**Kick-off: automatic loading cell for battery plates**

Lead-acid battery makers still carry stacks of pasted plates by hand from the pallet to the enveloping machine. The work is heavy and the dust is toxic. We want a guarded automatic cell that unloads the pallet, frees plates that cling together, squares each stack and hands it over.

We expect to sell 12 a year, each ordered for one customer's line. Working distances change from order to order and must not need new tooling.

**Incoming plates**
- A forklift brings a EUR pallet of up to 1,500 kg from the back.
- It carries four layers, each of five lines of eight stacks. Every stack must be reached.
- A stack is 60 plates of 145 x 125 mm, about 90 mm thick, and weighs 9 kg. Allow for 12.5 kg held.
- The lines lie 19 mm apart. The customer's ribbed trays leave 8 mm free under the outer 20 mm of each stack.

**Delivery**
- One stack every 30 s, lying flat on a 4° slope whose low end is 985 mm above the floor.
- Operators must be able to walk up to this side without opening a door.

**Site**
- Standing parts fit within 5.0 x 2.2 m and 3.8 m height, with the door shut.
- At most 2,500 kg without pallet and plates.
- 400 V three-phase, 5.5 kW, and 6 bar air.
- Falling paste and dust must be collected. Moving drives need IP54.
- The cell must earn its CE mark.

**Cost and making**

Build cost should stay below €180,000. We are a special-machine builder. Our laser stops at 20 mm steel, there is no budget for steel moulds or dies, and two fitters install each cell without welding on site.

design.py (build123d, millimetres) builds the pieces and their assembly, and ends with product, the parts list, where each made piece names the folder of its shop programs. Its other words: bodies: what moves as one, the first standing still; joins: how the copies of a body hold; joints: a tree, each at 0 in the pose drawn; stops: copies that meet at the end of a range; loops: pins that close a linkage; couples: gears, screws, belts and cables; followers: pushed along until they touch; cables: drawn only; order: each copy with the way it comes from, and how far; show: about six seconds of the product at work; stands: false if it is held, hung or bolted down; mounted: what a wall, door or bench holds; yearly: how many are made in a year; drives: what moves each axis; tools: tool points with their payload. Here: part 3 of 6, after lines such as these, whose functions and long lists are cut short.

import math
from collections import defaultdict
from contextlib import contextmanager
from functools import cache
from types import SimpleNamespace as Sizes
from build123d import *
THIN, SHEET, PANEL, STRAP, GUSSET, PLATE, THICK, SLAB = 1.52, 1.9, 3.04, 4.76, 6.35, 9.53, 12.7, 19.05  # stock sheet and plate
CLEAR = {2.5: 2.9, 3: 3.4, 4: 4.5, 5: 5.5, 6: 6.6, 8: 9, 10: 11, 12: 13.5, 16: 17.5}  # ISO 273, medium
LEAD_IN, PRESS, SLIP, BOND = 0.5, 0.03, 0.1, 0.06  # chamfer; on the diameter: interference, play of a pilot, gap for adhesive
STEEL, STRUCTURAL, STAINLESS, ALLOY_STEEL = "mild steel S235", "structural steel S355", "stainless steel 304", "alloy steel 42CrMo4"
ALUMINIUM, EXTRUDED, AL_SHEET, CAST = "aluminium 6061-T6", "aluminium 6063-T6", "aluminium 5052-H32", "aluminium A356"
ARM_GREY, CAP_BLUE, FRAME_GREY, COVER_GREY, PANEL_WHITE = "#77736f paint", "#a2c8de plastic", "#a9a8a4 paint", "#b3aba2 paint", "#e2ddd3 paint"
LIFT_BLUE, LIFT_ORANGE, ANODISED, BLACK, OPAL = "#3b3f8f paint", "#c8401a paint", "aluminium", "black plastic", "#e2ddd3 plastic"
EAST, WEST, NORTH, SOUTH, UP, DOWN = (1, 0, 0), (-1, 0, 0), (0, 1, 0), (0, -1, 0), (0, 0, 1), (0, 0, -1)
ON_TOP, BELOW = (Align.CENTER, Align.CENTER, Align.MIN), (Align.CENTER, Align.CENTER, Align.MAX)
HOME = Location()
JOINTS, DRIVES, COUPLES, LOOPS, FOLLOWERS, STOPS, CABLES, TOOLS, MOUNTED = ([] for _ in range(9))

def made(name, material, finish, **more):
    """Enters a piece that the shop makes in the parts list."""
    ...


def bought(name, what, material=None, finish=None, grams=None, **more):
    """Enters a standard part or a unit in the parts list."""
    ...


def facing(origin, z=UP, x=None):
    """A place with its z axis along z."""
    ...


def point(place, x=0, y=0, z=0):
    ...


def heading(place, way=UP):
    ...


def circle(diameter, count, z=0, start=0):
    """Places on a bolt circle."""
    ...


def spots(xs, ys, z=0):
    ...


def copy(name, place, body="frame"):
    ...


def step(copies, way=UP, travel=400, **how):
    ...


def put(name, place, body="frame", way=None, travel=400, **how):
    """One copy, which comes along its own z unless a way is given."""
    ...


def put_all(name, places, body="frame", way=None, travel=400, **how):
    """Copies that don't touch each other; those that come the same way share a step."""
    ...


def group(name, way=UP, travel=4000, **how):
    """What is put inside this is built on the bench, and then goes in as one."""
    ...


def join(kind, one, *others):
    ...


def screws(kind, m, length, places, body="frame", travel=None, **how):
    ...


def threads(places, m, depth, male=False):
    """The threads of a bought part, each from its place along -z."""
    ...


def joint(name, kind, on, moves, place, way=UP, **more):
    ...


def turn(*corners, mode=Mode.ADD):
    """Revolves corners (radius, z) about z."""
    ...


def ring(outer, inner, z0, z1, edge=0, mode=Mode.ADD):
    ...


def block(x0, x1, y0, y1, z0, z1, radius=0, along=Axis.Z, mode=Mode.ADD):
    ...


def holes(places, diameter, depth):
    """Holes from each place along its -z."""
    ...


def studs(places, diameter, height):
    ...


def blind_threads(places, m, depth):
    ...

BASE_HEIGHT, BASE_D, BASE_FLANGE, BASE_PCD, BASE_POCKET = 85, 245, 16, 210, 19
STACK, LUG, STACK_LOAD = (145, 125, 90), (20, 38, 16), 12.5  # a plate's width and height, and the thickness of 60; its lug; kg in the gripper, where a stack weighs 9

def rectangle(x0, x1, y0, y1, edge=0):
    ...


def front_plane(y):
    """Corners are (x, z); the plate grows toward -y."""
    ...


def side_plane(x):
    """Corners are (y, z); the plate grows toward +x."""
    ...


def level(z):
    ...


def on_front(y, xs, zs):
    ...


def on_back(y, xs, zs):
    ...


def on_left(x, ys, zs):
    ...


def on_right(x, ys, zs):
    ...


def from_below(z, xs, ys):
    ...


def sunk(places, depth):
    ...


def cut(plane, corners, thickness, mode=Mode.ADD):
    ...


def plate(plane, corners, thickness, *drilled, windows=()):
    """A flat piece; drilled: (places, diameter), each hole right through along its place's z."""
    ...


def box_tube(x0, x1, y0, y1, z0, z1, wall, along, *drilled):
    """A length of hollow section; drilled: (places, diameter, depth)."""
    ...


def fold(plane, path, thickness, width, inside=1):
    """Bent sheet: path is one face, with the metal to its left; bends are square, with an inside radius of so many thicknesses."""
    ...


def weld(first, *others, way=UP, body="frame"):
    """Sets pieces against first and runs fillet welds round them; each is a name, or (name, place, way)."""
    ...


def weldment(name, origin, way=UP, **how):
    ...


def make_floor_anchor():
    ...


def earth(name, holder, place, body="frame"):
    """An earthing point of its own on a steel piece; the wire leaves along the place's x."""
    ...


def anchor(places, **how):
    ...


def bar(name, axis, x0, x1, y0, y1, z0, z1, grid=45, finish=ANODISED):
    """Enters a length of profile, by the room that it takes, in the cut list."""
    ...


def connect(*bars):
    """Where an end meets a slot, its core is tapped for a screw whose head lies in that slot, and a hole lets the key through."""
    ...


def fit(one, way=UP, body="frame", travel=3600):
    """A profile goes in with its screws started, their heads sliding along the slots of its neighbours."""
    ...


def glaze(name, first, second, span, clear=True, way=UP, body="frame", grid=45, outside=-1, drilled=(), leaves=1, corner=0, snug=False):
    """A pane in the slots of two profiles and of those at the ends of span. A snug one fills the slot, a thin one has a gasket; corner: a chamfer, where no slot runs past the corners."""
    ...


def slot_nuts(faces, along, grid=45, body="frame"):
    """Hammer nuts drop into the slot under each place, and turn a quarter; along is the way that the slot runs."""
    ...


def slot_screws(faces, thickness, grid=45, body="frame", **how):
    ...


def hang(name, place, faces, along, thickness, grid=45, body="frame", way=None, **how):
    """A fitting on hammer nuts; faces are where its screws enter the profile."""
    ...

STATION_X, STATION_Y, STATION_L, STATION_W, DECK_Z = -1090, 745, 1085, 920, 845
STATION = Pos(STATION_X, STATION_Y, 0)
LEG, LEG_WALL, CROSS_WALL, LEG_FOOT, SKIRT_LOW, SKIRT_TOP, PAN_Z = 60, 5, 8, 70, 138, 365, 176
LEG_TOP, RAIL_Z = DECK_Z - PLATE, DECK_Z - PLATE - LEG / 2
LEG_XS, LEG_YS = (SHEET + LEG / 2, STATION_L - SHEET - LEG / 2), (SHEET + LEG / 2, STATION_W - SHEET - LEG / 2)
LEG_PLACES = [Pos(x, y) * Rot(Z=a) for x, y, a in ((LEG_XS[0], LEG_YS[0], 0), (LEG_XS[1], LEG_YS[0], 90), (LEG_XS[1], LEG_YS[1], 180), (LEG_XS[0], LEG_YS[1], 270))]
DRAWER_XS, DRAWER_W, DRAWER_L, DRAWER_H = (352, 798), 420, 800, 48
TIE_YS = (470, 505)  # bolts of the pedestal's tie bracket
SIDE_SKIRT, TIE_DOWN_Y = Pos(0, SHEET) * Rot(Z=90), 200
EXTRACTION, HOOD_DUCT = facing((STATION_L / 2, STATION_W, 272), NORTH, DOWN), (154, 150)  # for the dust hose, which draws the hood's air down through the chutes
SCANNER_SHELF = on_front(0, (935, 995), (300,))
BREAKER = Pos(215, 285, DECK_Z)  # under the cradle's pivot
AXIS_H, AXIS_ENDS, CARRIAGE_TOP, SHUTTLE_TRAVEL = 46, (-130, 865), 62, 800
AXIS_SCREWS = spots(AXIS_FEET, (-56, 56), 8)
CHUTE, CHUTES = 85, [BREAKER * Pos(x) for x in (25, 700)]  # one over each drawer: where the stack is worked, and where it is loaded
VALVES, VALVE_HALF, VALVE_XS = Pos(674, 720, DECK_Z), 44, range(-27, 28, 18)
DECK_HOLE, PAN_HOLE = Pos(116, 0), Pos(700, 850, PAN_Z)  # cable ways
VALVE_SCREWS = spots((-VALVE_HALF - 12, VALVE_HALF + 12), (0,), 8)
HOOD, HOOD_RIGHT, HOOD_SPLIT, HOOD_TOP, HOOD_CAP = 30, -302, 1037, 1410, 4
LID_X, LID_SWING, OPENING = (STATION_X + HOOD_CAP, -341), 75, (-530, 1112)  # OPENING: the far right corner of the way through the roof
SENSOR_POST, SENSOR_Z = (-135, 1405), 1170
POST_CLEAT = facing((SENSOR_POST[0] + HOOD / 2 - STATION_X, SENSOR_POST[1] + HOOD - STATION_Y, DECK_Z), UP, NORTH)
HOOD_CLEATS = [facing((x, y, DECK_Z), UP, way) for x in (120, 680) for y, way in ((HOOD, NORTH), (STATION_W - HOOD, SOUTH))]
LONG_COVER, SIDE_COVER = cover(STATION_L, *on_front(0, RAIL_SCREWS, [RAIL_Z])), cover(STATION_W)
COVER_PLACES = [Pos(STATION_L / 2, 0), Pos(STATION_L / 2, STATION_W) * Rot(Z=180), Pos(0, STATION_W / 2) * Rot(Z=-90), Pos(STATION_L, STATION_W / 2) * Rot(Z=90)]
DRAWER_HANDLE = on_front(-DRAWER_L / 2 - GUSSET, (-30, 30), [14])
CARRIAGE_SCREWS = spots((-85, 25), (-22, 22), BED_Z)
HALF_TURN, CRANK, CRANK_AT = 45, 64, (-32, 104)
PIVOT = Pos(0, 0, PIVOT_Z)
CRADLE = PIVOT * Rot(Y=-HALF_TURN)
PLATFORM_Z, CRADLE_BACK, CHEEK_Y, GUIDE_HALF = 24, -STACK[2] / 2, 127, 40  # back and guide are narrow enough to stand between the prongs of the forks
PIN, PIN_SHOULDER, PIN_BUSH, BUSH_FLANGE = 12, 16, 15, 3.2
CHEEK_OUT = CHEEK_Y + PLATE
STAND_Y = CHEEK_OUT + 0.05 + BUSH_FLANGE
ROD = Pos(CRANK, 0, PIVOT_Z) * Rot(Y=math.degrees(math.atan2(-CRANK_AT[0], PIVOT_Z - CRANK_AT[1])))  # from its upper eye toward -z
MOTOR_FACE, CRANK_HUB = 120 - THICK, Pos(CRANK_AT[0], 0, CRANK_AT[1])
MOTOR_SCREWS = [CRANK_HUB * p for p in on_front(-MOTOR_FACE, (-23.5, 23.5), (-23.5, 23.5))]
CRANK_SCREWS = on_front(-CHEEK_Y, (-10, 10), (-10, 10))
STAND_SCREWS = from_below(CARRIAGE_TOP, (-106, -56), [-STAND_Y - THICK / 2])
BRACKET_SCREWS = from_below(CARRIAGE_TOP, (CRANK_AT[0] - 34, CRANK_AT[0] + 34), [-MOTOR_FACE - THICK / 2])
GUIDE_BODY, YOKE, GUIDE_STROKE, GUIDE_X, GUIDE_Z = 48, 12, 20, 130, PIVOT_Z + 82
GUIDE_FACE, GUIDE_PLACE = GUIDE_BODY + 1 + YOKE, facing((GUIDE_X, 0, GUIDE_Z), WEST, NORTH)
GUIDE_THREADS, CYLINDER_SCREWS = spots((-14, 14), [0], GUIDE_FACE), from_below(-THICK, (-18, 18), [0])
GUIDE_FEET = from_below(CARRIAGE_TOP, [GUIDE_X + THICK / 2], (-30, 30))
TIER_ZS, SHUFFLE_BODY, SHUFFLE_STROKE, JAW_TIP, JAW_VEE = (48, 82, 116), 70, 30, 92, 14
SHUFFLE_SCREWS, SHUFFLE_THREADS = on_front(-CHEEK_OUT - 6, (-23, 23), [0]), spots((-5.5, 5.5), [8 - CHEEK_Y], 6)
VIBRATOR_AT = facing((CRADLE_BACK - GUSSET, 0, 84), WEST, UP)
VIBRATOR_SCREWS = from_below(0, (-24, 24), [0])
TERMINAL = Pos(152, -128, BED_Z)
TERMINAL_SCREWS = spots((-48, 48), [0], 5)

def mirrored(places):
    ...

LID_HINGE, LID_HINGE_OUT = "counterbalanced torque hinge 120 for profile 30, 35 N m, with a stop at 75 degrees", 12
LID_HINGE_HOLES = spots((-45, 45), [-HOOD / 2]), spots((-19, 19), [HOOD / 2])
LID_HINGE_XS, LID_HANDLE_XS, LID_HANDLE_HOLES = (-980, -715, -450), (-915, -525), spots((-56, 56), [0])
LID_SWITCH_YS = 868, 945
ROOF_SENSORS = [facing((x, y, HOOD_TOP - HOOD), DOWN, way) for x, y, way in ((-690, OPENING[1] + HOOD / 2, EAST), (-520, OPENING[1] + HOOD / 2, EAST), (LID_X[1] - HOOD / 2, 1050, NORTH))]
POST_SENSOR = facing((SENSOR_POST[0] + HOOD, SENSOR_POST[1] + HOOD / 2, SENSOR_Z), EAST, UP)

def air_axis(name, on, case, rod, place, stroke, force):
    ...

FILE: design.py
def build_breaker():
    """Every screw on the shuttle is set with threadlocker, against the vibrator."""
    at = STATION * BREAKER
    cradle, hub, far_stand = at * CRADLE, at * CRANK_HUB, Pos(0, 2 * STAND_Y + THICK)
    seat = lambda place, side=-1: place * facing((0, side * CHEEK_OUT, 0), (0, side, 0))
    bush = lambda place, holder, body: join("press", holder, put("Cradle bush", place * Pos(0, 0, 0.05), body, heading(place, DOWN), 40))
    pivots, eyes = [seat(at * PIVOT, side) for side in (-1, 1)], [seat(at * ROD), seat(hub * Pos(CRANK))]
    step(pair := [copy("Shuttle axis", at), copy("Shuttle carriage", at, "shuttle")])
    screws("Bolt", 8, 16, [at * p for p in AXIS_SCREWS])
    with group("shuttle top", travel=600):
        put("Shuttle plate", at, "shuttle")
        with group("cradle drive", travel=200):
            put("Motor bracket", at, "shuttle")
            step(motor := [copy("Cradle motor", at, "shuttle"), copy("Cradle motor flange", hub, "crank")], NORTH, 100)
            screws("Cap screw", 5, 20, [at * p for p in sunk(MOTOR_SCREWS, -THICK)], "shuttle")
            put("Crank", hub, "crank", SOUTH)
            screws("Button screw", 5, 16, [hub * p for p in sunk(CRANK_SCREWS, -PLATE)], "crank")
        for k, (place, pivot) in enumerate(zip((at, at * far_stand), pivots)):
            with group(f"pivot stand {k + 1} with its bush", travel=200):
                bush(pivot, put("Pivot stand", place, "shuttle"), "shuttle")
        with weldment("guide stand", at, travel=200):
            weld(put("Guide stand", at, "shuttle"), "Guide gusset", way=EAST, body="shuttle")
        screws("Button screw", 6, 20, [at * p for p in BRACKET_SCREWS + mirrored(STAND_SCREWS) + GUIDE_FEET], "shuttle")
        put("Shuttle valves", at * TERMINAL, "shuttle")
        screws("Button screw", 5, 16, [at * TERMINAL * p for p in TERMINAL_SCREWS], "shuttle")
    screws("Button screw", 6, 20, [at * p for p in CARRIAGE_SCREWS], "shuttle")
    joint("shuttle", "slide", "frame", "shuttle", at * Pos(-30, 0, 32), EAST, range=[0, SHUTTLE_TRAVEL])
    DRIVES.append({"joint": "shuttle", "by": pair, "rated": 300, "peak": 800, "speed": 500, "brake": False})

    with group("guide", UP, 300):
        step(pair := [copy("Guide cylinder", at * GUIDE_PLACE, "shuttle"), copy("Guide yoke", at * GUIDE_PLACE, "guide")])
        put("Stack guide", at * GUIDE_PLACE, "guide")
        screws("Sunk screw", 5, 14, [at * GUIDE_PLACE * p for p in sunk(GUIDE_THREADS, -STRAP)], "guide")
    screws("Button screw", 6, 20, [at * GUIDE_PLACE * p for p in CYLINDER_SCREWS], "shuttle")
    air_axis("guide", "shuttle", *pair, at * GUIDE_PLACE * Pos(0, 0, 30), [0, GUIDE_STROKE], 120)

    with weldment("cradle", cradle, travel=400):
        platform = put("Platform", cradle, "cradle")
        weld(platform, ("Cradle cheek", HOME, SOUTH), ("Cradle cheek", Pos(0, 2 * CHEEK_Y + PLATE), NORTH), ("Cradle back", HOME, heading(cradle)), body="cradle")
        put("Vibrator", cradle * VIBRATOR_AT, "cradle")
        screws("Button screw", 5, 12, [cradle * VIBRATOR_AT * p * Pos(0, 0, -6) * Rot(X=180) for p in VIBRATOR_SCREWS], "cradle")
        for k in range(2):
            for tier, z, tool in zip(("align", "second shuffle", "first shuffle"), TIER_ZS, ("Aligning block", *("Pointed jaw", "Notched jaw")[::1 - 2 * k])):
                name, place = f"{tier} {k + 1}", cradle * Pos(0, 0, z) * Rot(Z=180 * k)
                step(pair := [copy("Shuffle cylinder", place, "cradle"), copy("Shuffle rod", place, name)], heading(place, SOUTH), 60)
                screws("Button screw", 5, 16, [place * p for p in SHUFFLE_SCREWS], "cradle")
                put(tool, place, name, travel=150)
                screws("Cap screw", 5, 12, [place * p for p in sunk(SHUFFLE_THREADS, -GUSSET)], name)
                air_axis(name, "cradle", *pair, place * facing((0, -CHEEK_OUT - 15, 0), NORTH), [0, SHUFFLE_STROKE], 290)
    put_all("Cradle pin", pivots, "cradle", travel=50)
    with group("connecting rod with its bushes", SOUTH, 60):
        rod = put("Connecting rod", at * ROD, "connecting rod")
        for eye in eyes:
            bush(eye, rod, "connecting rod")
    for eye, body in zip(eyes, ("cradle", "crank")):
        put("Cradle pin", eye, body, travel=50)
    middle = Pos(0, 0, PIN_SHOULDER / 2)
    joint("crank", "hinge", "shuttle", "crank", hub * Pos(0, 12 - MOTOR_FACE), NORTH, range=[-HALF_TURN, HALF_TURN])
    joint("connecting rod", "hinge", "crank", "connecting rod", eyes[1] * middle)
    joint("cradle", "hinge", "shuttle", "cradle", pivots[0] * middle)
    LOOPS.append({"between": ["connecting rod", "cradle"], "at": point(eyes[0] * middle), "axis": NORTH})
    DRIVES.append({"joint": "crank", "by": motor, "rated": 16, "peak": 32, "speed": 180, "brake": True})
    put("Valve block", STATION * VALVES)
    screws("Button screw", 5, 16, [STATION * VALVES * p for p in VALVE_SCREWS])


def cap_end(profile, end, body="frame"):
    join("press", put("Hood cap", profile.place * Pos(0, 0, end * profile.member.length) * Rot(X=180 * (1 - end)), body, travel=30), profile.copy)


def cleat(place, along):
    hang("Hood cleat", STATION * place, [STATION * place * facing((0, 0, HOOD / 2 + 3), EAST)], along, SHEET, HOOD, way=UP)
    screws("Button screw", 5, 10, [STATION * place * Pos(22, 0, SHEET)])


def build_hood():
    """The fixed tier, glazed at the front, the left and the back; its right posts rise to a tie that carries the lid's switches."""
    x0, x1, y0, y1, h, top = STATION_X, HOOD_RIGHT, STATION_Y, STATION_Y + STATION_W, HOOD, HOOD_TOP - HOOD_CAP
    posts = [bar(name, "Z", x, x + h, y, y + h, DECK_Z, z, h) for name, x, z in (("Hood lower post", x0, HOOD_SPLIT), ("Hood tall post", x1 - h, top)) for y in (y0, y1 - h)]
    rails = [[*[bar("Hood long rail", "X", x0 + h, x1 - h, y, y + h, z, z + h, h) for y in (y0, y1 - h)], bar("Hood cross rail", "Y", x0, x0 + h, y0 + h, y1 - h, z, z + h, h)] for z in (DECK_Z + 3, HOOD_SPLIT - h)]
    tie = bar("Hood cross rail", "Y", x1 - h, x1, y0 + h, y1 - h, top - h, top, h)
    connect(*posts, *rails[0], *rails[1], tie)
    with group("hood", travel=800):
        for post in posts:
            post.copy = copy(post.name, post.place)
        step([post.copy for post in posts])
        for rail in rails[0]:
            fit(rail)
        for k, (what, span, outside) in enumerate((("long", (x0 + h, x1 - h), -1), ("long", (x0 + h, x1 - h), 1), ("side", (y0 + h, y1 - h), -1))):
            glaze(f"Hood lower {what} pane", rails[0][k], rails[1][k], span, grid=h, snug=True, outside=outside)
        for rail in (*rails[1], tie):
            fit(rail)
        for post in posts[2:]:
            cap_end(post, 1)
    for place in HOOD_CLEATS:
        cleat(place, EAST)
    for y in LID_SWITCH_YS:
        slot_nuts([place := facing((x1 - h / 2, y, top - h), DOWN, WEST)], NORTH, h)
        put("Lid switch", place, travel=40)
        slot_screws([place], 4, h)
    post = bar("Hood tall post", "Z", SENSOR_POST[0], SENSOR_POST[0] + h, SENSOR_POST[1], SENSOR_POST[1] + h, DECK_Z, top, h)
    fit(post, travel=300)
    cleat(POST_CLEAT, UP)
    cap_end(post, 1)
    hang("Stack sensor", POST_SENSOR, [POST_SENSOR], UP, 3, h)
    return rails[1][0].copy, rails[1][1].copy

def build_lid(seat, back):
    """Glazed on three sides and on top, but for a framed opening through which the outer arm reaches the cradle."""
    (x0, x1), y0, y1, h, z0, z1, (ox, oy) = LID_X, STATION_Y, STATION_Y + STATION_W, HOOD, HOOD_SPLIT, HOOD_TOP, OPENING
    tops, sills = ([bar("Lid long rail", "X", x0, x1, y, y + h, z, z + h, h) for y in (y0, y1 - h)] for z in (z1 - h, z0))
    left, right = ([bar("Lid post", "Z", x, x + h, y, y + h, z0 + h, z1 - h, h) for y in (y0, y1 - h)] for x in (x0, x1 - h))
    eaves = [bar("Hood cross rail", "Y", x, x + h, y0 + h, y1 - h, z1 - h, z1, h) for x in (x0, x1 - h)]
    side = bar("Hood cross rail", "Y", x0, x0 + h, y0 + h, y1 - h, z0, z0 + h, h)
    ridge, trimmer = bar("Roof long rail", "X", x0 + h, x1 - h, oy, oy + h, z1 - h, z1, h), bar("Roof short rail", "Y", ox, ox + h, y0 + h, oy, z1 - h, z1, h)
    connect(*tops, *sills, *left, *right, *eaves, side, ridge, trimmer)
    slide = lambda profile, way: fit(profile, way, "lid", 1000)
    with group("lid", travel=600):
        slide(ridge, UP)
        slide(trimmer, WEST)
        glaze("Roof front pane", tops[0], ridge, (ox + h, x1 - h), way=EAST, body="lid", grid=h, snug=True, outside=1, corner=18)
        slide(eaves[1], NORTH)
        glaze("Roof rear pane", ridge, tops[1], (x0 + h, x1 - h), way=NORTH, body="lid", grid=h, snug=True, outside=1)
        slide(eaves[0], NORTH)
        for rail in tops:
            slide(rail, WEST)
        for post in right:
            slide(post, EAST)
        for k, outside in enumerate((-1, 1)):
            glaze("Lid long pane", sills[k], tops[k], (x0 + h, x1 - h), way=WEST, body="lid", grid=h, snug=True, outside=outside)
        for post in left:
            slide(post, WEST)
        glaze("Lid side pane", side, eaves[0], (y0 + h, y1 - h), way=DOWN, body="lid", grid=h, snug=True, corner=18)
        slide(side, DOWN)
        for rail in sills:
            slide(rail, WEST)
        for rail in tops + sills:
            for end in (0, 1):
                cap_end(rail, end, "lid")
        for x in LID_HANDLE_XS:
            place = facing((x, y0, z0 + h / 2), SOUTH)
            hang("Lid handle", place, [place * p for p in LID_HANDLE_HOLES], EAST, 6, h, "lid")
        for place in ROOF_SENSORS:
            hang("Stack sensor", place, [place], heading(place, EAST), 3, h, "lid")
    for x in LID_HINGE_XS:
        place = facing((x, y1, HOOD_SPLIT), NORTH, WEST)
        for body, fixings in zip(("frame", "lid"), LID_HINGE_HOLES):
            slot_nuts([place * p for p in fixings], EAST, h, body)
        step(hinge := [copy("Lid hinge leaf", place), copy("Lid hinge knuckle", place, "lid")], NORTH, 100)
        for body, fixings in zip(("frame", "lid"), LID_HINGE_HOLES):
            slot_screws([place * p for p in fixings], 5, h, body)
    joint("lid", "hinge", "frame", "lid", place * Pos(0, 0, LID_HINGE_OUT), EAST, range=[0, LID_SWING], holds_by=hinge)
    STOPS.extend([{"joint": "lid", "at": 0, "between": [sills[0].copy, seat]}, {"joint": "lid", "at": LID_SWING, "between": [hinge[1], back]}])


def build_station():
    with weldment("station frame", STATION):
        deck = put("Station deck", STATION)
        legs = weld(deck, *[("Station leg", p) for p in LEG_PLACES], way=DOWN)
        middles = [Pos(STATION_L / 2, LEG_YS[0]), Pos(STATION_L / 2, LEG_YS[1]) * Rot(Z=180), Pos(LEG_XS[0], STATION_W / 2) * Rot(Z=-90), Pos(LEG_XS[1], STATION_W / 2) * Rot(Z=90)]
        weld(deck, *[("Station long rail" if k < 2 else "Station cross rail", Pos(0, 0, RAIL_Z) * p) for k, p in enumerate(middles)], way=DOWN)
        weld(deck, *[("Dust chute", c * Rot(Z=a)) for c in CHUTES for a in (0, 180)], way=DOWN)
        earth("station", deck, STATION * VALVES * DECK_HOLE * facing((90, 0, 0), UP, WEST))
        pan = weld(legs[0], "Drawer pan", way=DOWN)[0]
        join("weld", pan, *legs[1:])
        weld(pan, *[("Drawer guide", Pos(x + k * (DRAWER_W / 2 + 4.3)), SOUTH) for x in DRAWER_XS for k in (-1, 1)])
        for leg, place in zip(legs, LEG_PLACES):
            weld(leg, ("Leg plate", place), way=DOWN)
        weld(pan, ("Front skirt", HOME, SOUTH), ("Side skirt", SIDE_SKIRT, WEST), ("Side skirt", Pos(STATION_L - SHEET) * SIDE_SKIRT, EAST))
        weld(weld(pan, ("Rear skirt", HOME, NORTH))[0], ("Hood duct", EXTRACTION, NORTH))
        for place in LEG_PLACES:
            join("press", put("Foot spindle", STATION * place, way=DOWN), base := put("Foot base", STATION * place, way=DOWN))
            MOUNTED.append(base)
    put("Scanner shelf", shelf := STATION * Pos(965, 0, 300), way=SOUTH, travel=300)
    screws("Button screw", 5, 8, [STATION * p * Rot(X=180) * Pos(0, 0, SHEET) for p in SCANNER_SHELF], path=[[0, 30, 0], [0, 0, 150], [0, -300, 0]])
    for k, place in enumerate(COVER_PLACES):
        way = heading(place, SOUTH)
        if k == 2:
            with weldment("left cover", STATION, way, travel=300):
                weld(put("Station side cover", STATION * place), ("Cable box", facing((-100, 427, 402), EAST, NORTH), WEST))
        else:
            put("Station long cover" if k < 2 else "Station side cover", STATION * place, way=way)
        screws("Button screw", 5, 10, [STATION * place * p for p in (LONG_COVER if k < 2 else SIDE_COVER)])
    put("Scanner", shelf * SHELF_SEAT, way=SOUTH, travel=300)
    screws("Button screw", 5, 12, [shelf * SHELF_SEAT * p * Pos(0, 0, STRAP) for p in SCANNER_THREADS], travel=60)
    for k, x in enumerate(DRAWER_XS):
        name, place = f"drawer {k + 1}", STATION * Pos(x, DRAWER_L / 2, PAN_Z + PANEL)
        with weldment(name, place, SOUTH, travel=DRAWER_L + 20):
            front = weld(put("Dust drawer", place, name), "Drawer front", way=SOUTH, body=name)[0]
            put("Drop handle", place, name, SOUTH)
            screws("Button screw", 5, 10, [place * p for p in sunk(DRAWER_HANDLE, -4)], name)
        joint(name, "slide", "frame", name, place, SOUTH, range=[0, DRAWER_L], comes_out=True)
        STOPS.append({"joint": name, "at": 0, "between": [front, "Front skirt-1"]})
    build_breaker()
    build_lid(*build_hood())


# Safety scanner: z = 0 is its base
SCANNER_THREADS, SHELF_SEAT = from_below(0, [0], (-42, 42)), Pos(0, -68, -45)


@bought("Scanner", "safety laser scanner 24 V 4 W, 275 degrees, with guard, 130 x 120 x 100", "aluminium", "#2a2b2c paint", 950, threads=threads(SCANNER_THREADS, 5, 9))
def make_scanner():
    with BuildPart() as scanner:
        block(-54, 66, -58, 58, 0, 40, 16)
        chamfer(scanner.faces().sort_by(Axis.Z)[-1].edges(), 5)
        block(-14, 26, -60, -56, 12, 28, mode=Mode.SUBTRACT)  # display
        for x in (-32, 44):
            holes([facing((x, -58, 20), SOUTH)], 10, 2)  # keys
        with Locations(*circle(92, 12, 40)):
            Cylinder(3, 3, align=ON_TOP)  # they watch the window for dirt
        block(-20, 32, 44, 54, 40, 94, 3)
        block(-68, 82, 38, 42, 14, 40, 7, Axis.Y)  # ears
        holes(on_front(38, (-61, 74), [27]), 7, 4)
        turn((0, 40), (40, 40), (40, 46), (33, 46), (43, 84), (43, 94, 2), (0, 94))  # window
        cut(level(94), [(-22, 58), (-56, 22, -10), (-56, -58, -24), (68, -58, -24), (68, 22, -10), (34, 58)], 4)  # guard
        block(-18, 30, 54, 58, 96, 114, 4, Axis.Y)
        holes([Pos(0, 0, 98)], 60, 1)
        holes(SCANNER_THREADS, 5, 9)
    return scanner.part


@made("Scanner shelf", STEEL, "#e3b71c paint")
def make_scanner_shelf():
    top = SHELF_SEAT.position.Z
    with BuildPart() as shelf:
        fold(side_plane(-55), [(-125, top - STRAP), (0, top - STRAP), (0, 14)], STRAP, 110)
        holes([SHELF_SEAT * p * Pos(0, 0, STRAP) for p in SCANNER_THREADS], CLEAR[5], STRAP)
        holes(on_back(0, (-30, 30), [0]), 5, STRAP)
    return shelf.part


# ---------------------------------------------------------------- scissor lift
# Rated 1500 kg over 805 mm. At its lowest the cylinder pushes 88 kN at 175 bar, and the low rollers pull up on their covers with 4 kN each.

LIFT = Pos(235, 840, 0)
DECK_X, DECK_HALF, BEARER, DECK_PLATE, DECK_SKIRT, GUARD = (-70, 1130), 400, 100, 7.94, 60, 72
SCISSOR, SCISSOR_ANGLE, SCISSOR_RANGE, SCISSOR_END, SCISSOR_MID, TAPER = 1100, 34, (10, 65), 27, 52, 220
ARM, PIN_D, PIN_LENGTH, BUSH_D, ROLLER, SIDE_GAP, PIN_HEAD, KEEPER, EYE_KEEPER = 2 * SLAB, 22, 77, 25, 30, 1, 4, 18.5, 25.5
FRAME_TOP = BEARER + PLATE
LOW_PIVOT = FRAME_TOP + ROLLER
SPAN, RISE = SCISSOR * math.cos(math.radians(SCISSOR_ANGLE)), SCISSOR * math.sin(math.radians(SCISSOR_ANGLE))
HIGH_PIVOT = LOW_PIVOT + RISE
DECK_UNDER = HIGH_PIVOT + ROLLER
DECK_TOP = DECK_UNDER + DECK_PLATE
INNER_Y = 243
MIDDLE_Y, OUTER_Y = INNER_Y + ARM + SIDE_GAP, INNER_Y + 2 * (ARM + SIDE_GAP)
INNER_FRAME, OUTER_FRAME = Pos(0, 0, LOW_PIVOT) * Rot(Y=-SCISSOR_ANGLE), Pos(0, 0, HIGH_PIVOT) * Rot(Y=SCISSOR_ANGLE)
BEARER_XS, BEARER_WALL, RAM_TUBE = (-10, 435, 880), 8, (90, 20)
RAM_FOOT, RAM_EYE, RAM_TUBE_AT, EYE, EYE_PIN, EYE_BORE = Vector(BEARER_XS[2], 0, LOW_PIVOT + 36), (380, 70), 270, 50, 35, 34.94
LEVER = math.dist((RAM_TUBE_AT, 0), RAM_EYE)
LIFT_FEET = [facing((x, 420, 0), UP, NORTH) for x in BEARER_XS]
PACK = Pos(470, -500, BEARER)
PACK_SCREWS = spots([BEARER_XS[1] - 470], (-98, 78), 8)
GUARD_XS, GUARD_YS = (80, 980), (-250, 250)
RIB_XS, RIB_DEPTH = (330, 530, 730), 40


def ram_length(angle):
    return ((Pos(0, 0, LOW_PIVOT) * Rot(Y=-angle) * Pos(RAM_EYE[0], 0, RAM_EYE[1])).position - RAM_FOOT).length


RAM_HEAD = (INNER_FRAME * Pos(RAM_EYE[0], 0, RAM_EYE[1])).position
RAM = facing(RAM_FOOT, RAM_HEAD - RAM_FOOT, NORTH)
RAM_NOW, RAM_SHUT, RAM_OPEN = (ram_length(a) for a in (SCISSOR_ANGLE, *SCISSOR_RANGE))
LIFT_CYLINDER = "welded hydraulic cylinder, bore 80, rod 45, stroke 325, eyes for 35 mm pins, 200 bar, with hose-burst valve"


@made("Lift bearer", STEEL, "#6f6f6a paint")
def make_lift_bearer():
    h = BEARER / 2
    return box_tube(-h, h, -620, 420, 0, BEARER, BEARER_WALL, Axis.Y, ([PACK * p * Pos(-BEARER_XS[1], 0, -8) for p in PACK_SCREWS], 8, BEARER_WALL))


@made("Lift short bearer", STEEL, "#6f6f6a paint")
def make_lift_short_bearer():
    return box_tube(-BEARER / 2, BEARER / 2, -DECK_HALF, 420, 0, BEARER, BEARER_WALL, Axis.Y)


@made("Lift floor", STRUCTURAL, LIFT_BLUE)
def make_lift_floor():
    return plate(level(BEARER), rectangle(*DECK_X, -DECK_HALF, DECK_HALF), PLATE, windows=[rectangle(90, 760, -210, 210, -40)])


# A track's origin is on the face that its roller runs on, at the roller's outer side
TRACK_X, COVER_X, TRACK_H, TRACK_OUT = (420, 1110), (660, 1110), 2 * ROLLER + 0.6, 6
TRACK_SCREWS = spots(range(465, 1110, 120), [TRACK_OUT + SLAB / 2], TRACK_H + PLATE)


@made("Track wall", STEEL, LIFT_BLUE)
def make_track_wall():
    """Its notches let a key through to the toe guard's screw."""
    with BuildPart() as track:
        cut(front_plane(TRACK_OUT + SLAB), rectangle(*TRACK_X, 0, TRACK_H), SLAB)
        for x in (GUARD_XS[1], sum(TRACK_X) - GUARD_XS[1]):
            cut(front_plane(TRACK_OUT + SLAB), rectangle(x - 12, x + 12, TRACK_H - 24, TRACK_H + 20, -8), SLAB, Mode.SUBTRACT)
        blind_threads(sunk(TRACK_SCREWS, PLATE), 8, 14)
    return track.part


@made("Track cover", STRUCTURAL, LIFT_BLUE)
def make_track_cover():
    """It lies over the roller in the low three quarters of the stroke, where the cylinder pulls it up."""
    return plate(level(TRACK_H), rectangle(*COVER_X, 1 - ARM, TRACK_OUT + SLAB), PLATE, (TRACK_SCREWS[2:], CLEAR[8]))


def tracks(y, z, way, ends=TRACK_X):
    """Both tracks of a frame; each is symmetric about its middle."""
    middle = sum(ends) / 2
    return [facing((middle, k * y, z), way, Vector(0, k, 0).cross(Vector(way))) * Pos(-middle) for k in (-1, 1)]


LOW_TRACKS, HIGH_TRACKS = tracks(OUTER_Y + ARM, FRAME_TOP, UP), tracks(MIDDLE_Y + ARM, DECK_UNDER, DOWN)


def keeper_hole(x):
    """For the screw that holds a pin's flange."""
    holes([facing((x, -SLAB / 2, 0), SOUTH)], 5, SLAB)


def lug(height, bore_d, crown, keeper=0, thickness=SLAB):
    """Its bore is the origin, and it stands on z = -height."""
    with BuildPart() as eye:
        with BuildSketch(front_plane(thickness / 2)):
            Circle(crown)
            Polygon((-crown - 14, -height), (crown + 14, -height), (crown, 0), (-crown, 0), align=None)
            Circle(bore_d / 2, mode=Mode.SUBTRACT)
        extrude(amount=thickness)
        if keeper:
            keeper_hole(keeper)
    return eye.part


@made("Base lug", STRUCTURAL, LIFT_BLUE)
def make_base_lug():
    return lug(ROLLER, PIN_D - PRESS, SCISSOR_END, KEEPER)


@made("Pivot lug", STEEL, LIFT_BLUE)
def make_pivot_lug():
    return lug(ROLLER, BUSH_D, SCISSOR_END, thickness=ARM)


@made("Cylinder lug", STRUCTURAL, LIFT_BLUE)
def make_cylinder_lug():
    return lug(RAM_FOOT.Z - FRAME_TOP, EYE_BORE, 36, -EYE_KEEPER)


def scissor_arm(bushed, pinned):
    """bushed and pinned: where along it a bush and a flanged pin sit; the roller's pin is at its far end."""
    r = SCISSOR_END
    with BuildPart() as arm:
        with BuildSketch(front_plane(ARM / 2)):
            Polygon((0, -r), (TAPER, -SCISSOR_MID), (SCISSOR - TAPER, -SCISSOR_MID), (SCISSOR, -r), (SCISSOR, r), (SCISSOR - TAPER, SCISSOR_MID), (TAPER, SCISSOR_MID), (0, r), align=None)
            with Locations((0, 0), (SCISSOR, 0)):
                Circle(r)
            with Locations((pinned, 0), (SCISSOR, 0)):
                Circle((PIN_D - PRESS) / 2, mode=Mode.SUBTRACT)
            with Locations((bushed, 0)):
                Circle(BUSH_D / 2, mode=Mode.SUBTRACT)
        extrude(amount=ARM)
        blind_threads([facing((pinned + KEEPER, side * ARM / 2, 0), (0, side, 0)) for side in (-1, 1)], 5, 11)
    return arm.part


@made("Inner scissor arm", STRUCTURAL, LIFT_ORANGE)
def make_inner_scissor_arm():
    return scissor_arm(0, SCISSOR / 2)


@made("Outer scissor arm", STRUCTURAL, LIFT_ORANGE)
def make_outer_scissor_arm():
    return scissor_arm(SCISSOR / 2, 0)


def cross_tube(diameter, wall, half):
    with BuildPart() as tube:
        ring(diameter, diameter - 2 * wall, -half, half)
    return tube.part


@made("Cylinder cross tube", STRUCTURAL, LIFT_ORANGE)
def make_cylinder_cross_tube():
    return cross_tube(*RAM_TUBE, INNER_Y)


@made("Scissor cross tube", STEEL, LIFT_ORANGE)
def make_scissor_cross_tube():
    return cross_tube(50, 5, MIDDLE_Y)


@made("Cylinder lever", STRUCTURAL, LIFT_ORANGE)
def make_cylinder_lever():
    hub, eye = 62, 36
    with BuildPart() as lever:
        with BuildSketch(front_plane(SLAB / 2)):
            Circle(hub)
            Polygon((0, -hub), (LEVER, -eye), (LEVER, eye), (0, hub), align=None)
            Circle(RAM_TUBE[0] / 2 + 0.2, mode=Mode.SUBTRACT)
            with Locations((LEVER, 0)):
                Circle(eye)
                Circle(EYE_BORE / 2, mode=Mode.SUBTRACT)
        extrude(amount=SLAB)
        keeper_hole(LEVER + EYE_KEEPER)
    return lever.part


def headed_pin(diameter, length, head, keeper=0):
    """Of bar that comes quenched and tempered."""
    with BuildPart() as pin:
        turn((0, PIN_HEAD), (head / 2, PIN_HEAD, 1), (head / 2, 0), (diameter / 2, 0), (diameter / 2, -length, 1), (0, -length))
        holes([Pos(keeper, 0, PIN_HEAD)] * bool(keeper), CLEAR[5], PIN_HEAD)
    return pin.part


@made("Scissor pin", ALLOY_STEEL, "bright steel")
def make_scissor_pin():
    """A roller's pin; the track's wall keeps it in."""
    return headed_pin(PIN_D, PIN_LENGTH, 30)


@made("Pivot pin", ALLOY_STEEL, "bright steel")
def make_pivot_pin():
    return headed_pin(PIN_D, PIN_LENGTH, 50, KEEPER)


@made("Cylinder pin", ALLOY_STEEL, "bright steel")
def make_cylinder_pin():
    return headed_pin(EYE_PIN, EYE + 2 * SLAB + 4, 64, EYE_KEEPER)


@bought("Scissor bush", "steel-backed plain bush, lined, 22 x 25 x 38", "bronze", "bronze", 36)
def make_scissor_bush():
    with BuildPart() as bush:
        ring(BUSH_D + PRESS, PIN_D + 0.06, -ARM / 2, ARM / 2, 0.3)
    return bush.part


@made("Scissor roller", "phosphor bronze", "bronze")
def make_scissor_roller():
    with BuildPart() as roller:
        ring(2 * ROLLER - 0.04, PIN_D + 0.06, -ARM / 2, ARM / 2 + SIDE_GAP - 0.1, 1)
    return roller.part


@bought("Lift cylinder", LIFT_CYLINDER, "steel", "black paint", 12000)
def make_lift_cylinder():
    with BuildPart() as barrel:
        ring(95, 0, 48, RAM_SHUT - 62, 3)
        block(-EYE / 2, EYE / 2, -33, 33, -33, 48, 30, Axis.X)
        holes([Pos(0, 0, RAM_SHUT - 62)], 45.1, RAM_SHUT - 120)
        holes([facing((EYE / 2, 0, 0), EAST)], EYE_PIN + 0.08, EYE)
    return barrel.part


@bought("Lift rod", LIFT_CYLINDER, "steel", "chrome", 6000)
def make_lift_rod():
    with BuildPart() as rod:
        ring(45, 0, RAM_NOW - RAM_SHUT + 62, RAM_NOW - 25)
        block(-EYE / 2, EYE / 2, -33, 33, RAM_NOW - 40, RAM_NOW + 33, 30, Axis.X)
        holes([facing((EYE / 2, 0, RAM_NOW), EAST)], EYE_PIN + 0.08, EYE)
    return rod.part


# The motor is flanged to the pump, and its keyed shaft turns the gears in there; the pump draws from the tank under it
MOTOR_AT, TANK_TOP, MOTOR_LENGTH, PUMP_SHAFT = facing((-152, 40, 170), SOUTH), 92, 160, (19, 32)
MOTOR_THREADS = [p * Rot(X=180) for p in circle(100, 4, 0, 45)]  # IEC B14 flange C120
VALVE_THREADS = [Pos(30, -56, TANK_TOP), Pos(80, 28, TANK_TOP)]


@bought("Pump tank", "oil tank 4 l with gear pump 200 bar and flange for a motor", "steel", LIFT_BLUE, 12000, threads=threads(VALVE_THREADS, 6, 12))
def make_pump_tank():
    with BuildPart() as pump:
        turn((0, 0), (60, 0), (60, -10), (42, -10), (42, -52, 4), (0, -52))
        block(-28, 28, TANK_TOP - MOTOR_AT.position.Z, -30, -40, 0, 6)
        block(-28, 28, TANK_TOP - MOTOR_AT.position.Z, -66, 0, 22)
        holes([HOME], PUMP_SHAFT[0] + 0.04, PUMP_SHAFT[1] + 2)
        block(-3.02, 3.02, 0, 12.5, -PUMP_SHAFT[1], 0, mode=Mode.SUBTRACT)
        holes(sunk(MOTOR_THREADS, -10), CLEAR[6], 10)
    with BuildPart() as tank:
        block(-225, 190, -86, 66, 0, TANK_TOP, 26, Axis.X)
        fillet(tank.faces().filter_by(Axis.X).edges(), 8)
        block(-70, 0, -110, 90, 0, 8)
        studs([Pos(-35, -20, TANK_TOP)], 34, 16)  # filler cap
        add(pump.part.moved(MOTOR_AT))
        holes(PACK_SCREWS, CLEAR[8], 8)
        holes(VALVE_THREADS, 6, 12)
    return tank.part


@bought("Pump motor", "three-phase flange motor 400 V 1.5 kW with keyed shaft", "aluminium", "#8e8a88 paint", 7000, threads=threads(MOTOR_THREADS, 6, 8))
def make_pump_motor():
    with BuildPart() as motor:
        turn((0, -PUMP_SHAFT[1]), (PUMP_SHAFT[0] / 2, -PUMP_SHAFT[1]), (PUMP_SHAFT[0] / 2, 0), (60, 0), (60, 9), (52, 12), (52, MOTOR_LENGTH - 48), (63, MOTOR_LENGTH - 48), (63, MOTOR_LENGTH, -14), (0, MOTOR_LENGTH))
        block(-3, 3, 0, 12, 2 - PUMP_SHAFT[1], 0)  # key
        with Locations(*circle(110, 24, 62)):
            Box(12, 3, 92)
        block(-84, -45, -32, 32, 24, 94, 6, Axis.X)  # terminal box
        with Locations(*[p for p in spots(range(-36, 37, 12), range(-36, 37, 12), MOTOR_LENGTH) if 10 < math.hypot(p.position.X, p.position.Y) < 42]):
            Box(8, 8, 8, mode=Mode.SUBTRACT)  # grille of the fan cowl
        holes(MOTOR_THREADS, 6, 8)
    return motor.part


@bought("Pump valves", "valve block with relief, check and lowering valves, 24 V coils", "aluminium", "#cfccc6 paint", 1200)
def make_pump_valves():
    with BuildPart() as valves:
        cut(front_plane(20), [(20, TANK_TOP), (90, TANK_TOP), (90, 200, 12), (20, 200, 12)], 70)
        studs([facing((55, -50, 165), SOUTH)], 22, 10)  # relief valve
        coils = on_right(90, [-15], (122, 168))
        for diameter, start, length in ((24, 0, 6), (38, 6, 46), (16, 52, 8)):
            studs(sunk(coils, -start), diameter, length)
        block(20, 90, -63, 35, TANK_TOP, TANK_TOP + 6, 4)
        holes(sunk(VALVE_THREADS, -6), CLEAR[6], 6)
    return valves.part


@made("Lift deck", STRUCTURAL, LIFT_BLUE)
def make_lift_deck():
    return plate(level(DECK_UNDER), rectangle(*DECK_X, -DECK_HALF, DECK_HALF), DECK_PLATE)


@made("Deck rib", STRUCTURAL, LIFT_BLUE)
def make_deck_rib():
    half = INNER_Y - 5  # clears the inner arms
    return plate(side_plane(-SLAB / 2), [(-half, DECK_UNDER), (-half, DECK_UNDER - RIB_DEPTH, 20), (half, DECK_UNDER - RIB_DEPTH, 20), (half, DECK_UNDER)], SLAB)


GUARD_SCREW_Z = DECK_UNDER - DECK_SKIRT + 12
LONG_GUARD, END_GUARD = on_back(GUSSET + PANEL, [x - sum(DECK_X) / 2 for x in GUARD_XS], [GUARD_SCREW_Z]), on_back(GUSSET + PANEL, GUARD_YS, [GUARD_SCREW_Z])
DECK_SIDES = [Pos(sum(DECK_X) / 2, -DECK_HALF), Pos(sum(DECK_X) / 2, DECK_HALF) * Rot(Z=180), Pos(DECK_X[0], 0) * Rot(Z=-90), Pos(DECK_X[1], 0) * Rot(Z=90)]
DECK_LENGTH = DECK_X[1] - DECK_X[0]


def deck_skirt(half, places):
    """The same edge strips frame the deck and the base."""
    return plate(front_plane(GUSSET), rectangle(-half, half, DECK_UNDER - DECK_SKIRT, DECK_UNDER), GUSSET, (places, 6))


def toe_guard(half, places):
    return plate(front_plane(GUSSET + PANEL), rectangle(-half, half, GUARD_SCREW_Z + 12 - GUARD, GUARD_SCREW_Z + 12), PANEL, (places, CLEAR[6]))


@made("Lift frame side", STEEL, LIFT_BLUE)
def make_lift_frame_side():
    return deck_skirt(DECK_LENGTH / 2, LONG_GUARD)


@made("Lift frame end", STEEL, LIFT_BLUE)
def make_lift_frame_end():
    return deck_skirt(DECK_HALF - GUSSET, END_GUARD)


@made("Side toe guard", AL_SHEET, ANODISED)
def make_side_toe_guard():
    return toe_guard(DECK_LENGTH / 2 - GUSSET - 1, LONG_GUARD)


@made("End toe guard", AL_SHEET, ANODISED)
def make_end_toe_guard():
    return toe_guard(DECK_HALF - GUSSET - PANEL - 1, END_GUARD)


PALLET_H, TRAY_H, LAYERS = 144, 10, 15  # EUR pallet, 1200 x 800
STACK_XS, STACK_YS = range(-516, 331, STACK[1] + LUG[2]), range(-328, 329, 164)  # the stacks lie close, with room for a blade between the lines; one row is taken
LOAD_TOP = DECK_TOP + PALLET_H + TRAY_H + STACK[2]


@bought("Pallet", "EUR pallet 1200 x 800", "pine", "pine", 23000, prop=True)
def make_pallet():
    with BuildPart() as pallet:
        for y, half in ((-350, 50), (0, 72), (350, 50)):
            block(-600, 600, y - half, y + half, 0, 22)
            for x in (-527.5, 0, 527.5):
                block(x - 72.5, x + 72.5, y - half, y + half, 22, 100)
        for x in (-527.5, 0, 527.5):
            block(x - 72.5, x + 72.5, -400, 400, 100, 122)
        for y, half in ((-328, 72), (-164, 50), (0, 72), (164, 50), (328, 72)):
            block(-600, 600, y - half, y + half, 122, PALLET_H)
    return pallet.part


@bought("Layer tray", "ribbed layer tray 1200 x 800", "PP", "#d09a62 plastic", 2600, prop=True)
def make_layer_tray():
    with BuildPart() as layer:  # its ribs leave room for the blades' toes under each stack
        block(-600, 600, -400, 400, 0, 2)
        for y in STACK_YS:
            block(-600, 600, y - 52, y + 52, 2, TRAY_H)
    return layer.part


def plate_stack(stagger=0):
    """Four plates are drawn as one layer; stagger: how far every second layer stands back."""
    x, y, rise = STACK[0] / 2, STACK[1] / 2, STACK[2] / LAYERS
    with BuildPart() as stack:
        block(stagger - x, x - stagger, stagger - y, y - stagger, 0, STACK[2])
        for k in range(0, LAYERS * bool(stagger), 2):
            block(-x, x, -y, y, k * rise, (k + 1) * rise)
        block(*LUG[:2], y - stagger, y + LUG[2], 0, STACK[2])
    return stack.part


@bought("Negative stacks", "line of seven stacks, each of 60 pasted negative plates 145 x 125", "lead", "#6a4a40 paint", 63000, prop=True)
def make_negative_stacks():
    stack = plate_stack(2)
    with BuildPart() as line:
        with Locations(*[Pos(x) * Rot(Z=-90) for x in STACK_XS]):
            add(stack)
    return line.part


@bought("Positive stack", "stack of 60 pasted positive plates 145 x 125", "lead", "#e0a068 paint", 9000, prop=True)
def make_positive_stack():
    return plate_stack()


def build_lift():
    both, across = (-1, 1), lambda place, y: place * facing((0, y, 0), SOUTH if y > 0 else NORTH)
    bush = lambda place, y, body, holder: join("press", put("Scissor bush", LIFT * across(place, y), body, travel=60), holder)
    with weldment("lift base", LIFT):
        floor = put("Lift floor", LIFT)
        bearers = weld(floor, ("Lift short bearer", Pos(BEARER_XS[0])), *[("Lift bearer", Pos(x)) for x in BEARER_XS[1:]], way=DOWN)
        for bearer, place in zip(bearers, LIFT_FEET):
            MOUNTED.extend(weld(bearer, ("Floor bracket foot", place), way=NORTH))
        forks = [weld(floor, *[("Base lug", Pos(0, k * (y + SLAB / 2), LOW_PIVOT)) for y in (INNER_Y - SIDE_GAP - SLAB, MIDDLE_Y)]) for k in both]
        ears = weld(floor, *[("Cylinder lug", Pos(RAM_FOOT + (0, k * (EYE / 2 + SIDE_GAP + SLAB / 2), 0))) for k in both])
        weld(floor, *[("Track wall", p) for p in LOW_TRACKS])
        weld(floor, *[("Lift frame side" if k < 2 else "Lift frame end", Pos(0, 0, FRAME_TOP + DECK_SKIRT - DECK_UNDER) * p) for k, p in enumerate(DECK_SIDES)])
        earth("lift", bearers[2], LIFT * facing((BEARER_XS[2], -560, BEARER), UP, SOUTH))
    anchor([LIFT * p * BRACKET_ANCHOR for p in LIFT_FEET])

    def pin(name, place, body, holders, keeper=KEEPER, **how):
        join("press", put(name, LIFT * place, body, travel=110, **how), *holders)
        screws("Button screw", 5, 12, [LIFT * place * Pos(keeper, 0, PIN_HEAD)], body, 60, **how)

    with group("scissors"):
        with weldment("inner scissor", LIFT * INNER_FRAME):
            tube = put("Cylinder cross tube", LIFT * INNER_FRAME * facing((RAM_TUBE_AT, 0, 0), NORTH), "inner scissor")
            aim = Pos(RAM_TUBE_AT) * Rot(Y=-math.degrees(math.atan2(RAM_EYE[1], RAM_EYE[0] - RAM_TUBE_AT)))
            levers = weld(tube, *[("Cylinder lever", Pos(0, k * (EYE / 2 + SIDE_GAP + SLAB / 2)) * aim, (0, k, 0)) for k in both], body="inner scissor")
            inner = weld(tube, *[("Inner scissor arm", Pos(0, k * (INNER_Y + ARM / 2)), (0, k, 0)) for k in both], body="inner scissor")
            for k, arm in zip(both, inner):
                bush(INNER_FRAME, k * (INNER_Y + ARM / 2), "inner scissor", arm)
        with weldment("outer scissor", LIFT * OUTER_FRAME):
            tube = put("Scissor cross tube", LIFT * OUTER_FRAME * facing((130, 0, 0), NORTH), "outer scissor")
            outer = weld(tube, *[("Outer scissor arm", Pos(0, k * (MIDDLE_Y + ARM / 2)), (0, k, 0)) for k in both], body="outer scissor")
            for k, arm in zip(both, outer):
                bush(OUTER_FRAME * Pos(SCISSOR / 2), k * (MIDDLE_Y + ARM / 2), "outer scissor", arm)
        for k, inside, outside in zip(both, inner, outer):
            pin("Pivot pin", across(INNER_FRAME * Pos(SCISSOR / 2), k * INNER_Y), "inner scissor", [inside])
            for frame, y, body, arm in ((INNER_FRAME, INNER_Y, "inner scissor", inside), (OUTER_FRAME, MIDDLE_Y, "outer scissor", outside)):
                put("Scissor roller", LIFT * across(frame * Pos(SCISSOR), k * (y + 1.5 * ARM + SIDE_GAP)), body, (0, k, 0), 60)
                join("press", put("Scissor pin", LIFT * across(frame * Pos(SCISSOR), k * (y + 2 * ARM + SIDE_GAP + 0.1)) * Rot(X=180), body, travel=100), arm)
    for k, fork in zip(both, forks):
        pin("Pivot pin", across(Pos(0, 0, LOW_PIVOT), k * (INNER_Y - SIDE_GAP - SLAB)), "frame", fork)
    step(ram := [copy("Lift cylinder", LIFT * RAM, "lift barrel"), copy("Lift rod", LIFT * RAM, "lift rod")], heading(RAM, SOUTH if heading(RAM, SOUTH)[2] > 0 else NORTH), 1200)
    for at, body, holders in ((Pos(RAM_FOOT) * Rot(Y=180), "frame", ears), (INNER_FRAME * aim * Pos(LEVER), "inner scissor", levers)):
        pin("Cylinder pin", across(at, -EYE / 2 - SIDE_GAP - SLAB) * Rot(X=180), body, holders, EYE_KEEPER)
    with weldment("lift deck", LIFT, travel=600):
        deck = put("Lift deck", LIFT, "lift deck")
        lugs = weld(deck, *[("Pivot lug", Pos(0, k * (OUTER_Y + ARM / 2), HIGH_PIVOT) * Rot(Y=180)) for k in both], way=DOWN, body="lift deck")
        weld(deck, *[("Track wall", p) for p in HIGH_TRACKS], *[("Deck rib", Pos(x)) for x in RIB_XS], way=DOWN, body="lift deck")
        weld(deck, *[("Lift frame side" if k < 2 else "Lift frame end", p) for k, p in enumerate(DECK_SIDES)], way=DOWN, body="lift deck")
        for k, holder in zip(both, lugs):
            bush(Pos(0, 0, HIGH_PIVOT), k * (OUTER_Y + ARM / 2), "lift deck", holder)
        for k, place in enumerate(DECK_SIDES):
            put("Side toe guard" if k < 2 else "End toe guard", LIFT * place, "lift deck", DOWN)
            screws("Button screw", 6, 10, [LIFT * place * p for p in (LONG_GUARD if k < 2 else END_GUARD)], "lift deck", 12)
    for k, arm in zip(both, outer):
        pin("Pivot pin", across(OUTER_FRAME, k * MIDDLE_Y), "outer scissor", [arm], path=[[0, -84 * k, 0], [0, 0, -240], [0, 500 * k, 0]])
    for places, body in ((tracks(OUTER_Y + ARM, FRAME_TOP, UP, COVER_X), "frame"), (tracks(MIDDLE_Y + ARM, DECK_UNDER, DOWN, COVER_X), "lift deck")):
        for k, place in zip(both, places):
            way_in = [[0, 0, 110 * heading(place)[2]], [0, 300 * k, 0]]
            put("Track cover", LIFT * place, body, path=way_in)
            screws("Button screw", 8, 20, [LIFT * place * p for p in TRACK_SCREWS[2:]], body, path=way_in)
    pack = LIFT * PACK
    with group("power pack", SOUTH, 400):
        put("Pump tank", pack)
        put("Pump motor", pack * MOTOR_AT, travel=100)
        screws("Button screw", 6, 16, [pack * MOTOR_AT * p for p in sunk(MOTOR_THREADS, -10)])
        put("Pump valves", pack)
        screws("Button screw", 6, 16, [pack * p for p in sunk(VALVE_THREADS, -6)])
    screws("Bolt", 8, 16, [LIFT * PACK * p for p in PACK_SCREWS], travel=20)
    top = LIFT * Pos(sum(DECK_X) / 2, 0, DECK_TOP)
    join("rests", pallet := put("Pallet", top, "lift deck"), deck)
    join("rests", layer := put("Layer tray", top * Pos(0, 0, PALLET_H), "lift deck"), pallet)
    for stack in put_all("Negative stacks", [top * p for p in spots([0], STACK_YS, PALLET_H + TRAY_H)], "lift deck"):
        join("rests", stack, layer)

    joint("lift barrel", "hinge", "frame", "lift barrel", LIFT * Pos(RAM_FOOT), NORTH)
    joint("lift", "slide", "lift barrel", "lift rod", LIFT * RAM * Pos(0, 0, RAM_SHUT - 80), range=[round(RAM_SHUT - RAM_NOW, 1), round(RAM_OPEN - RAM_NOW, 1)], after={"hold-down swing": -HOLD_SWING})
    joint("inner scissor", "hinge", "frame", "inner scissor", LIFT * Pos(0, -INNER_Y - ARM / 2, LOW_PIVOT), SOUTH)
    joint("outer scissor", "hinge", "inner scissor", "outer scissor", LIFT * INNER_FRAME * Pos(SCISSOR / 2, -MIDDLE_Y - ARM / 2), NORTH)
    joint("lift deck", "hinge", "outer scissor", "lift deck", LIFT * Pos(0, -OUTER_Y - ARM / 2, HIGH_PIVOT), SOUTH)
    LOOPS.extend([{"between": ["lift rod", "inner scissor"], "at": point(LIFT * Pos(RAM_HEAD)), "axis": NORTH},
                  {"between": ["frame", "outer scissor"], "type": "slot", "along": EAST, "at": point(LIFT, SPAN, -OUTER_Y - ARM / 2, LOW_PIVOT), "axis": NORTH},
                  {"between": ["lift deck", "inner scissor"], "type": "slot", "along": EAST, "at": point(LIFT, SPAN, -MIDDLE_Y - ARM / 2, HIGH_PIVOT), "axis": NORTH}])
    DRIVES.append({"joint": "lift", "by": ram, "rated": 90000, "peak": 100000, "speed": 14, "brake": True})  # its brake is the check valve


# ---------------------------------------------------------------- pedestals
# A pedestal's origin is on the floor under the middle of its column.

OUTER_STAND, OUTER_HEIGHT, INNER_STAND, INNER_HEIGHT = Pos(-1302, 1279, 0), 1823, Pos(1475, 1180, 0), 1470
INNER_OFFSET = (-55, 40)  # the inner arm stands off its column's middle, toward the station
COLUMN, COLUMN_WALL, HEAD_PLATE, HEAD_SIZE, RIB = 100, 10, 31.75, 130, (440, 225)  # half widths of column and head

OUTER_ANCHORS, INNER_ANCHORS = [Pos(x, y, STRAP) for x, y in ((-140, -335), (-140, 335), (140, -245), (140, 335))], spots((0, 200), (-335, 335), STRAP)
TIE_BOLTS, LAP_BOLTS = on_front(-COLUMN, (-42, 70), (748, 835)), on_front(-COLUMN, (136, 172), (776, 832))
TIE_WALL, TIE_Z = STATION_X - OUTER_STAND.position.X, RAIL_Z
TIE_END_BOLTS = [OUTER_STAND.inverse() * STATION * p for p in on_left(-PLATE, TIE_YS, [TIE_Z])]
BOOM_BOLTS, BOOM_Y, BOOM_Z, BOOM, BOOM_LENGTH = on_left(-COLUMN, (16, 53), (1580, 1638)), 140, 1702, 60, 688
PIN_BLOCK_YS, PIN_BLOCK_ZS = (240, 322), (1558, 1658)
PIN_BLOCK_BOLTS, TEACH_PIN = on_left(-COLUMN - PLATE, [272], (1582, 1636)), Pos(-COLUMN - PLATE - THICK / 2, 292, PIN_BLOCK_ZS[1])
# The stack rest slopes toward the front, so that a stack leans on its buffer
REST_ARM, REST_Z, REST_FACE, REST_TILT, REST_TOP = (-8, 72), 1272, -315, 11, 1346
REST_FRONT, REST_RIB_X = REST_FACE - THICK - GUSSET, 104
REST_BOLTS, REST_DOWELS = (on_front(REST_FACE - THICK, (-16, 64), zs) for zs in ((1248, 1321), [1284]))
REST_TRAY, REST_TRAY_SIZE = Pos(102, -234, 1423) * Rot(X=REST_TILT), (192, 250, 116)
VALVE_FACE = -COLUMN - 35 - STRAP
BLOWER_BOLTS = on_right(COLUMN, [-60], (1630, 1750))
BLOW_VALVES, REST_SENSOR = on_front(VALVE_FACE, (-10, 58), [1668]), facing((14, VALVE_FACE, 1626), SOUTH)
CABLE_HOLE = 130


def pedestal_column(height, *tapped):
    return box_tube(-COLUMN, COLUMN, -COLUMN, COLUMN, SLAB, height - HEAD_PLATE, COLUMN_WALL, Axis.Z, (on_back(COLUMN, [0], [CABLE_HOLE]), 24, COLUMN_WALL), *[(places, m, COLUMN_WALL) for places, m in tapped])


@made("Outer column", STEEL, FRAME_GREY)
def make_outer_column():
    return pedestal_column(OUTER_HEIGHT, (TIE_BOLTS + BOOM_BOLTS, 10), (BLOWER_BOLTS, 6))


@made("Inner column", STEEL, FRAME_GREY)
def make_inner_column():
    return pedestal_column(INNER_HEIGHT)


def pedestal_head(x=0, y=0):
    """x, y: where the arm stands."""
    corners = rectangle(x - HEAD_SIZE, HEAD_SIZE, -HEAD_SIZE, y + HEAD_SIZE, 45)
    return plate(level(-HEAD_PLATE), corners, HEAD_PLATE, ([Pos(x, y)], 68), ([Pos(x, y) * p for p in circle(BASE_PCD, 6, 0, 30)], 10))


@made("Outer head", STEEL, FRAME_GREY)
def make_outer_head():
    return pedestal_head()


@made("Inner head", STEEL, FRAME_GREY)
def make_inner_head():
    return pedestal_head(*INNER_OFFSET)


@made("Outer foot", STEEL, FRAME_GREY)
def make_outer_foot():
    return plate(level(0), [(-215, -374, -15), (95, -374), (95, -285, -15), (175, -285), (175, 374, -15), (-215, 374, -15)], SLAB, (OUTER_ANCHORS, CLEAR[12]))


@made("Inner foot", STEEL, FRAME_GREY)
def make_inner_foot():
    return plate(level(0), rectangle(-115, 250, -374, 374, -15), SLAB, (INNER_ANCHORS, CLEAR[12]))


@made("Pedestal rib", STEEL, FRAME_GREY)
def make_pedestal_rib():
    return plate(side_plane(-THICK / 2), [(COLUMN, SLAB, 12), (COLUMN + RIB[1], SLAB), (COLUMN + RIB[1], SLAB + 15), (COLUMN + 15, SLAB + RIB[0]), (COLUMN, SLAB + RIB[0])], THICK)


@bought("Long anchor", "floor anchor M12 with washer and nut, for 19 mm plate, the part above the floor", "steel", "zinc steel", 60)
def make_long_anchor():
    with BuildPart() as anchor_bolt:
        add(make_floor_anchor().moved(Pos(0, 0, SLAB - STRAP)))
        studs([Pos(0, 0, -STRAP)], 12, SLAB)
    return anchor_bolt.part


@made("Tie plate", STEEL, FRAME_GREY)
def make_tie_plate():
    corners = [(-70, 718, -10), (117, 718, -10), (117, 760), (188, 760, -6), (188, 848, -6), (117, 848), (117, 880, -10), (-70, 880, -10)]
    slots = [rectangle(p.position.X - 5.5, p.position.X + 5.5, p.position.Z - 8, p.position.Z + 28, -5.4) for p in TIE_BOLTS]
    return plate(front_plane(-COLUMN), corners, PLATE, (LAP_BOLTS, CLEAR[8]), windows=slots)


@made("Tie angle", STEEL, FRAME_GREY)
def make_tie_angle():
    with BuildPart() as angle:
        fold(level(752), [(108, -COLUMN), (TIE_WALL, -COLUMN), (TIE_WALL, 90 - COLUMN)], PLATE, 102, 1.6)
        holes(LAP_BOLTS, 8, PLATE)
        holes(TIE_END_BOLTS, CLEAR[8], PLATE)
    return angle.part


@made("Tie rib", STEEL, FRAME_GREY)
def make_tie_rib():
    y = -COLUMN - PLATE
    return plate(level(797), [(-22, y), (-22, y - 12), (117, y - 28), (160, y - 12), (160, y)], GUSSET)


@made("Boom plate", STEEL, FRAME_GREY)
def make_boom_plate():
    end = PIN_BLOCK_YS[1]
    corners = [(-6, 1558, -8), (end, 1558, -8), (end, 1658, -8), (BOOM_Y + 38, 1658), (BOOM_Y + 38, BOOM_Z + 38), (BOOM_Y - 38, BOOM_Z + 38), (BOOM_Y - 38, 1658), (-6, 1658, -8)]
    return plate(side_plane(-COLUMN - PLATE), corners, PLATE, (BOOM_BOLTS, CLEAR[10]), (on_left(-COLUMN, [BOOM_Y], [BOOM_Z]), 20), (PIN_BLOCK_BOLTS, 8))


@made("Pin block", STEEL, FRAME_GREY)
def make_pin_block():
    with BuildPart() as holder:
        cut(side_plane(-COLUMN - PLATE - THICK), rectangle(*PIN_BLOCK_YS, *PIN_BLOCK_ZS, -8), THICK)
        holes(sunk(PIN_BLOCK_BOLTS, -THICK), CLEAR[8], THICK)
        blind_threads([TEACH_PIN], 5, 10)
    return holder.part


@bought("Teach pin", "pointed reference pin 10 x 28 with M5 stud, for teaching the tool point", "steel", "bright steel", 12, threads=threads([HOME], 5, 8, male=True))
def make_teach_pin():
    with BuildPart() as pin:
        turn((0, -8), (2.5, -8), (2.5, 0), (5, 0), (5, 10), (0.5, 28), (0, 28))
    return pin.part


SCANNER_RISE = 14
BOOM_END = facing((-COLUMN - PLATE - BOOM_LENGTH - STRAP, BOOM_Y, BOOM_Z + SCANNER_RISE), WEST, UP)


@made("Boom", STEEL, FRAME_GREY)
def make_boom():
    h = BOOM / 2
    return box_tube(-COLUMN - PLATE - BOOM_LENGTH, -COLUMN - PLATE, BOOM_Y - h, BOOM_Y + h, BOOM_Z - h, BOOM_Z + h, 3, Axis.X)


@made("Boom end", STEEL, "#e3b71c paint")
def make_boom_end():
    return plate(level(-STRAP), rectangle(-54, 66, -58, 58, -10), STRAP, (SCANNER_THREADS, CLEAR[5]), ([Pos(-SCANNER_RISE)], 20))


@made("Rest arm", STEEL, FRAME_GREY)
def make_rest_arm():
    return box_tube(*REST_ARM, REST_FACE, -COLUMN, REST_Z - 50, REST_Z + 50, 4, Axis.Y)


@made("Rest flange", STEEL, FRAME_GREY)
def make_rest_flange():
    return plate(front_plane(REST_FACE), rectangle(-42, 100, 1212, REST_TOP - 4, -6), THICK, (REST_BOLTS, 8), ([facing((24, REST_FACE, REST_Z + 14), SOUTH)], 11))


def under_tray(y):
    return REST_TRAY.position.Z + (y - REST_TRAY.position.Y) * math.tan(math.radians(REST_TILT))
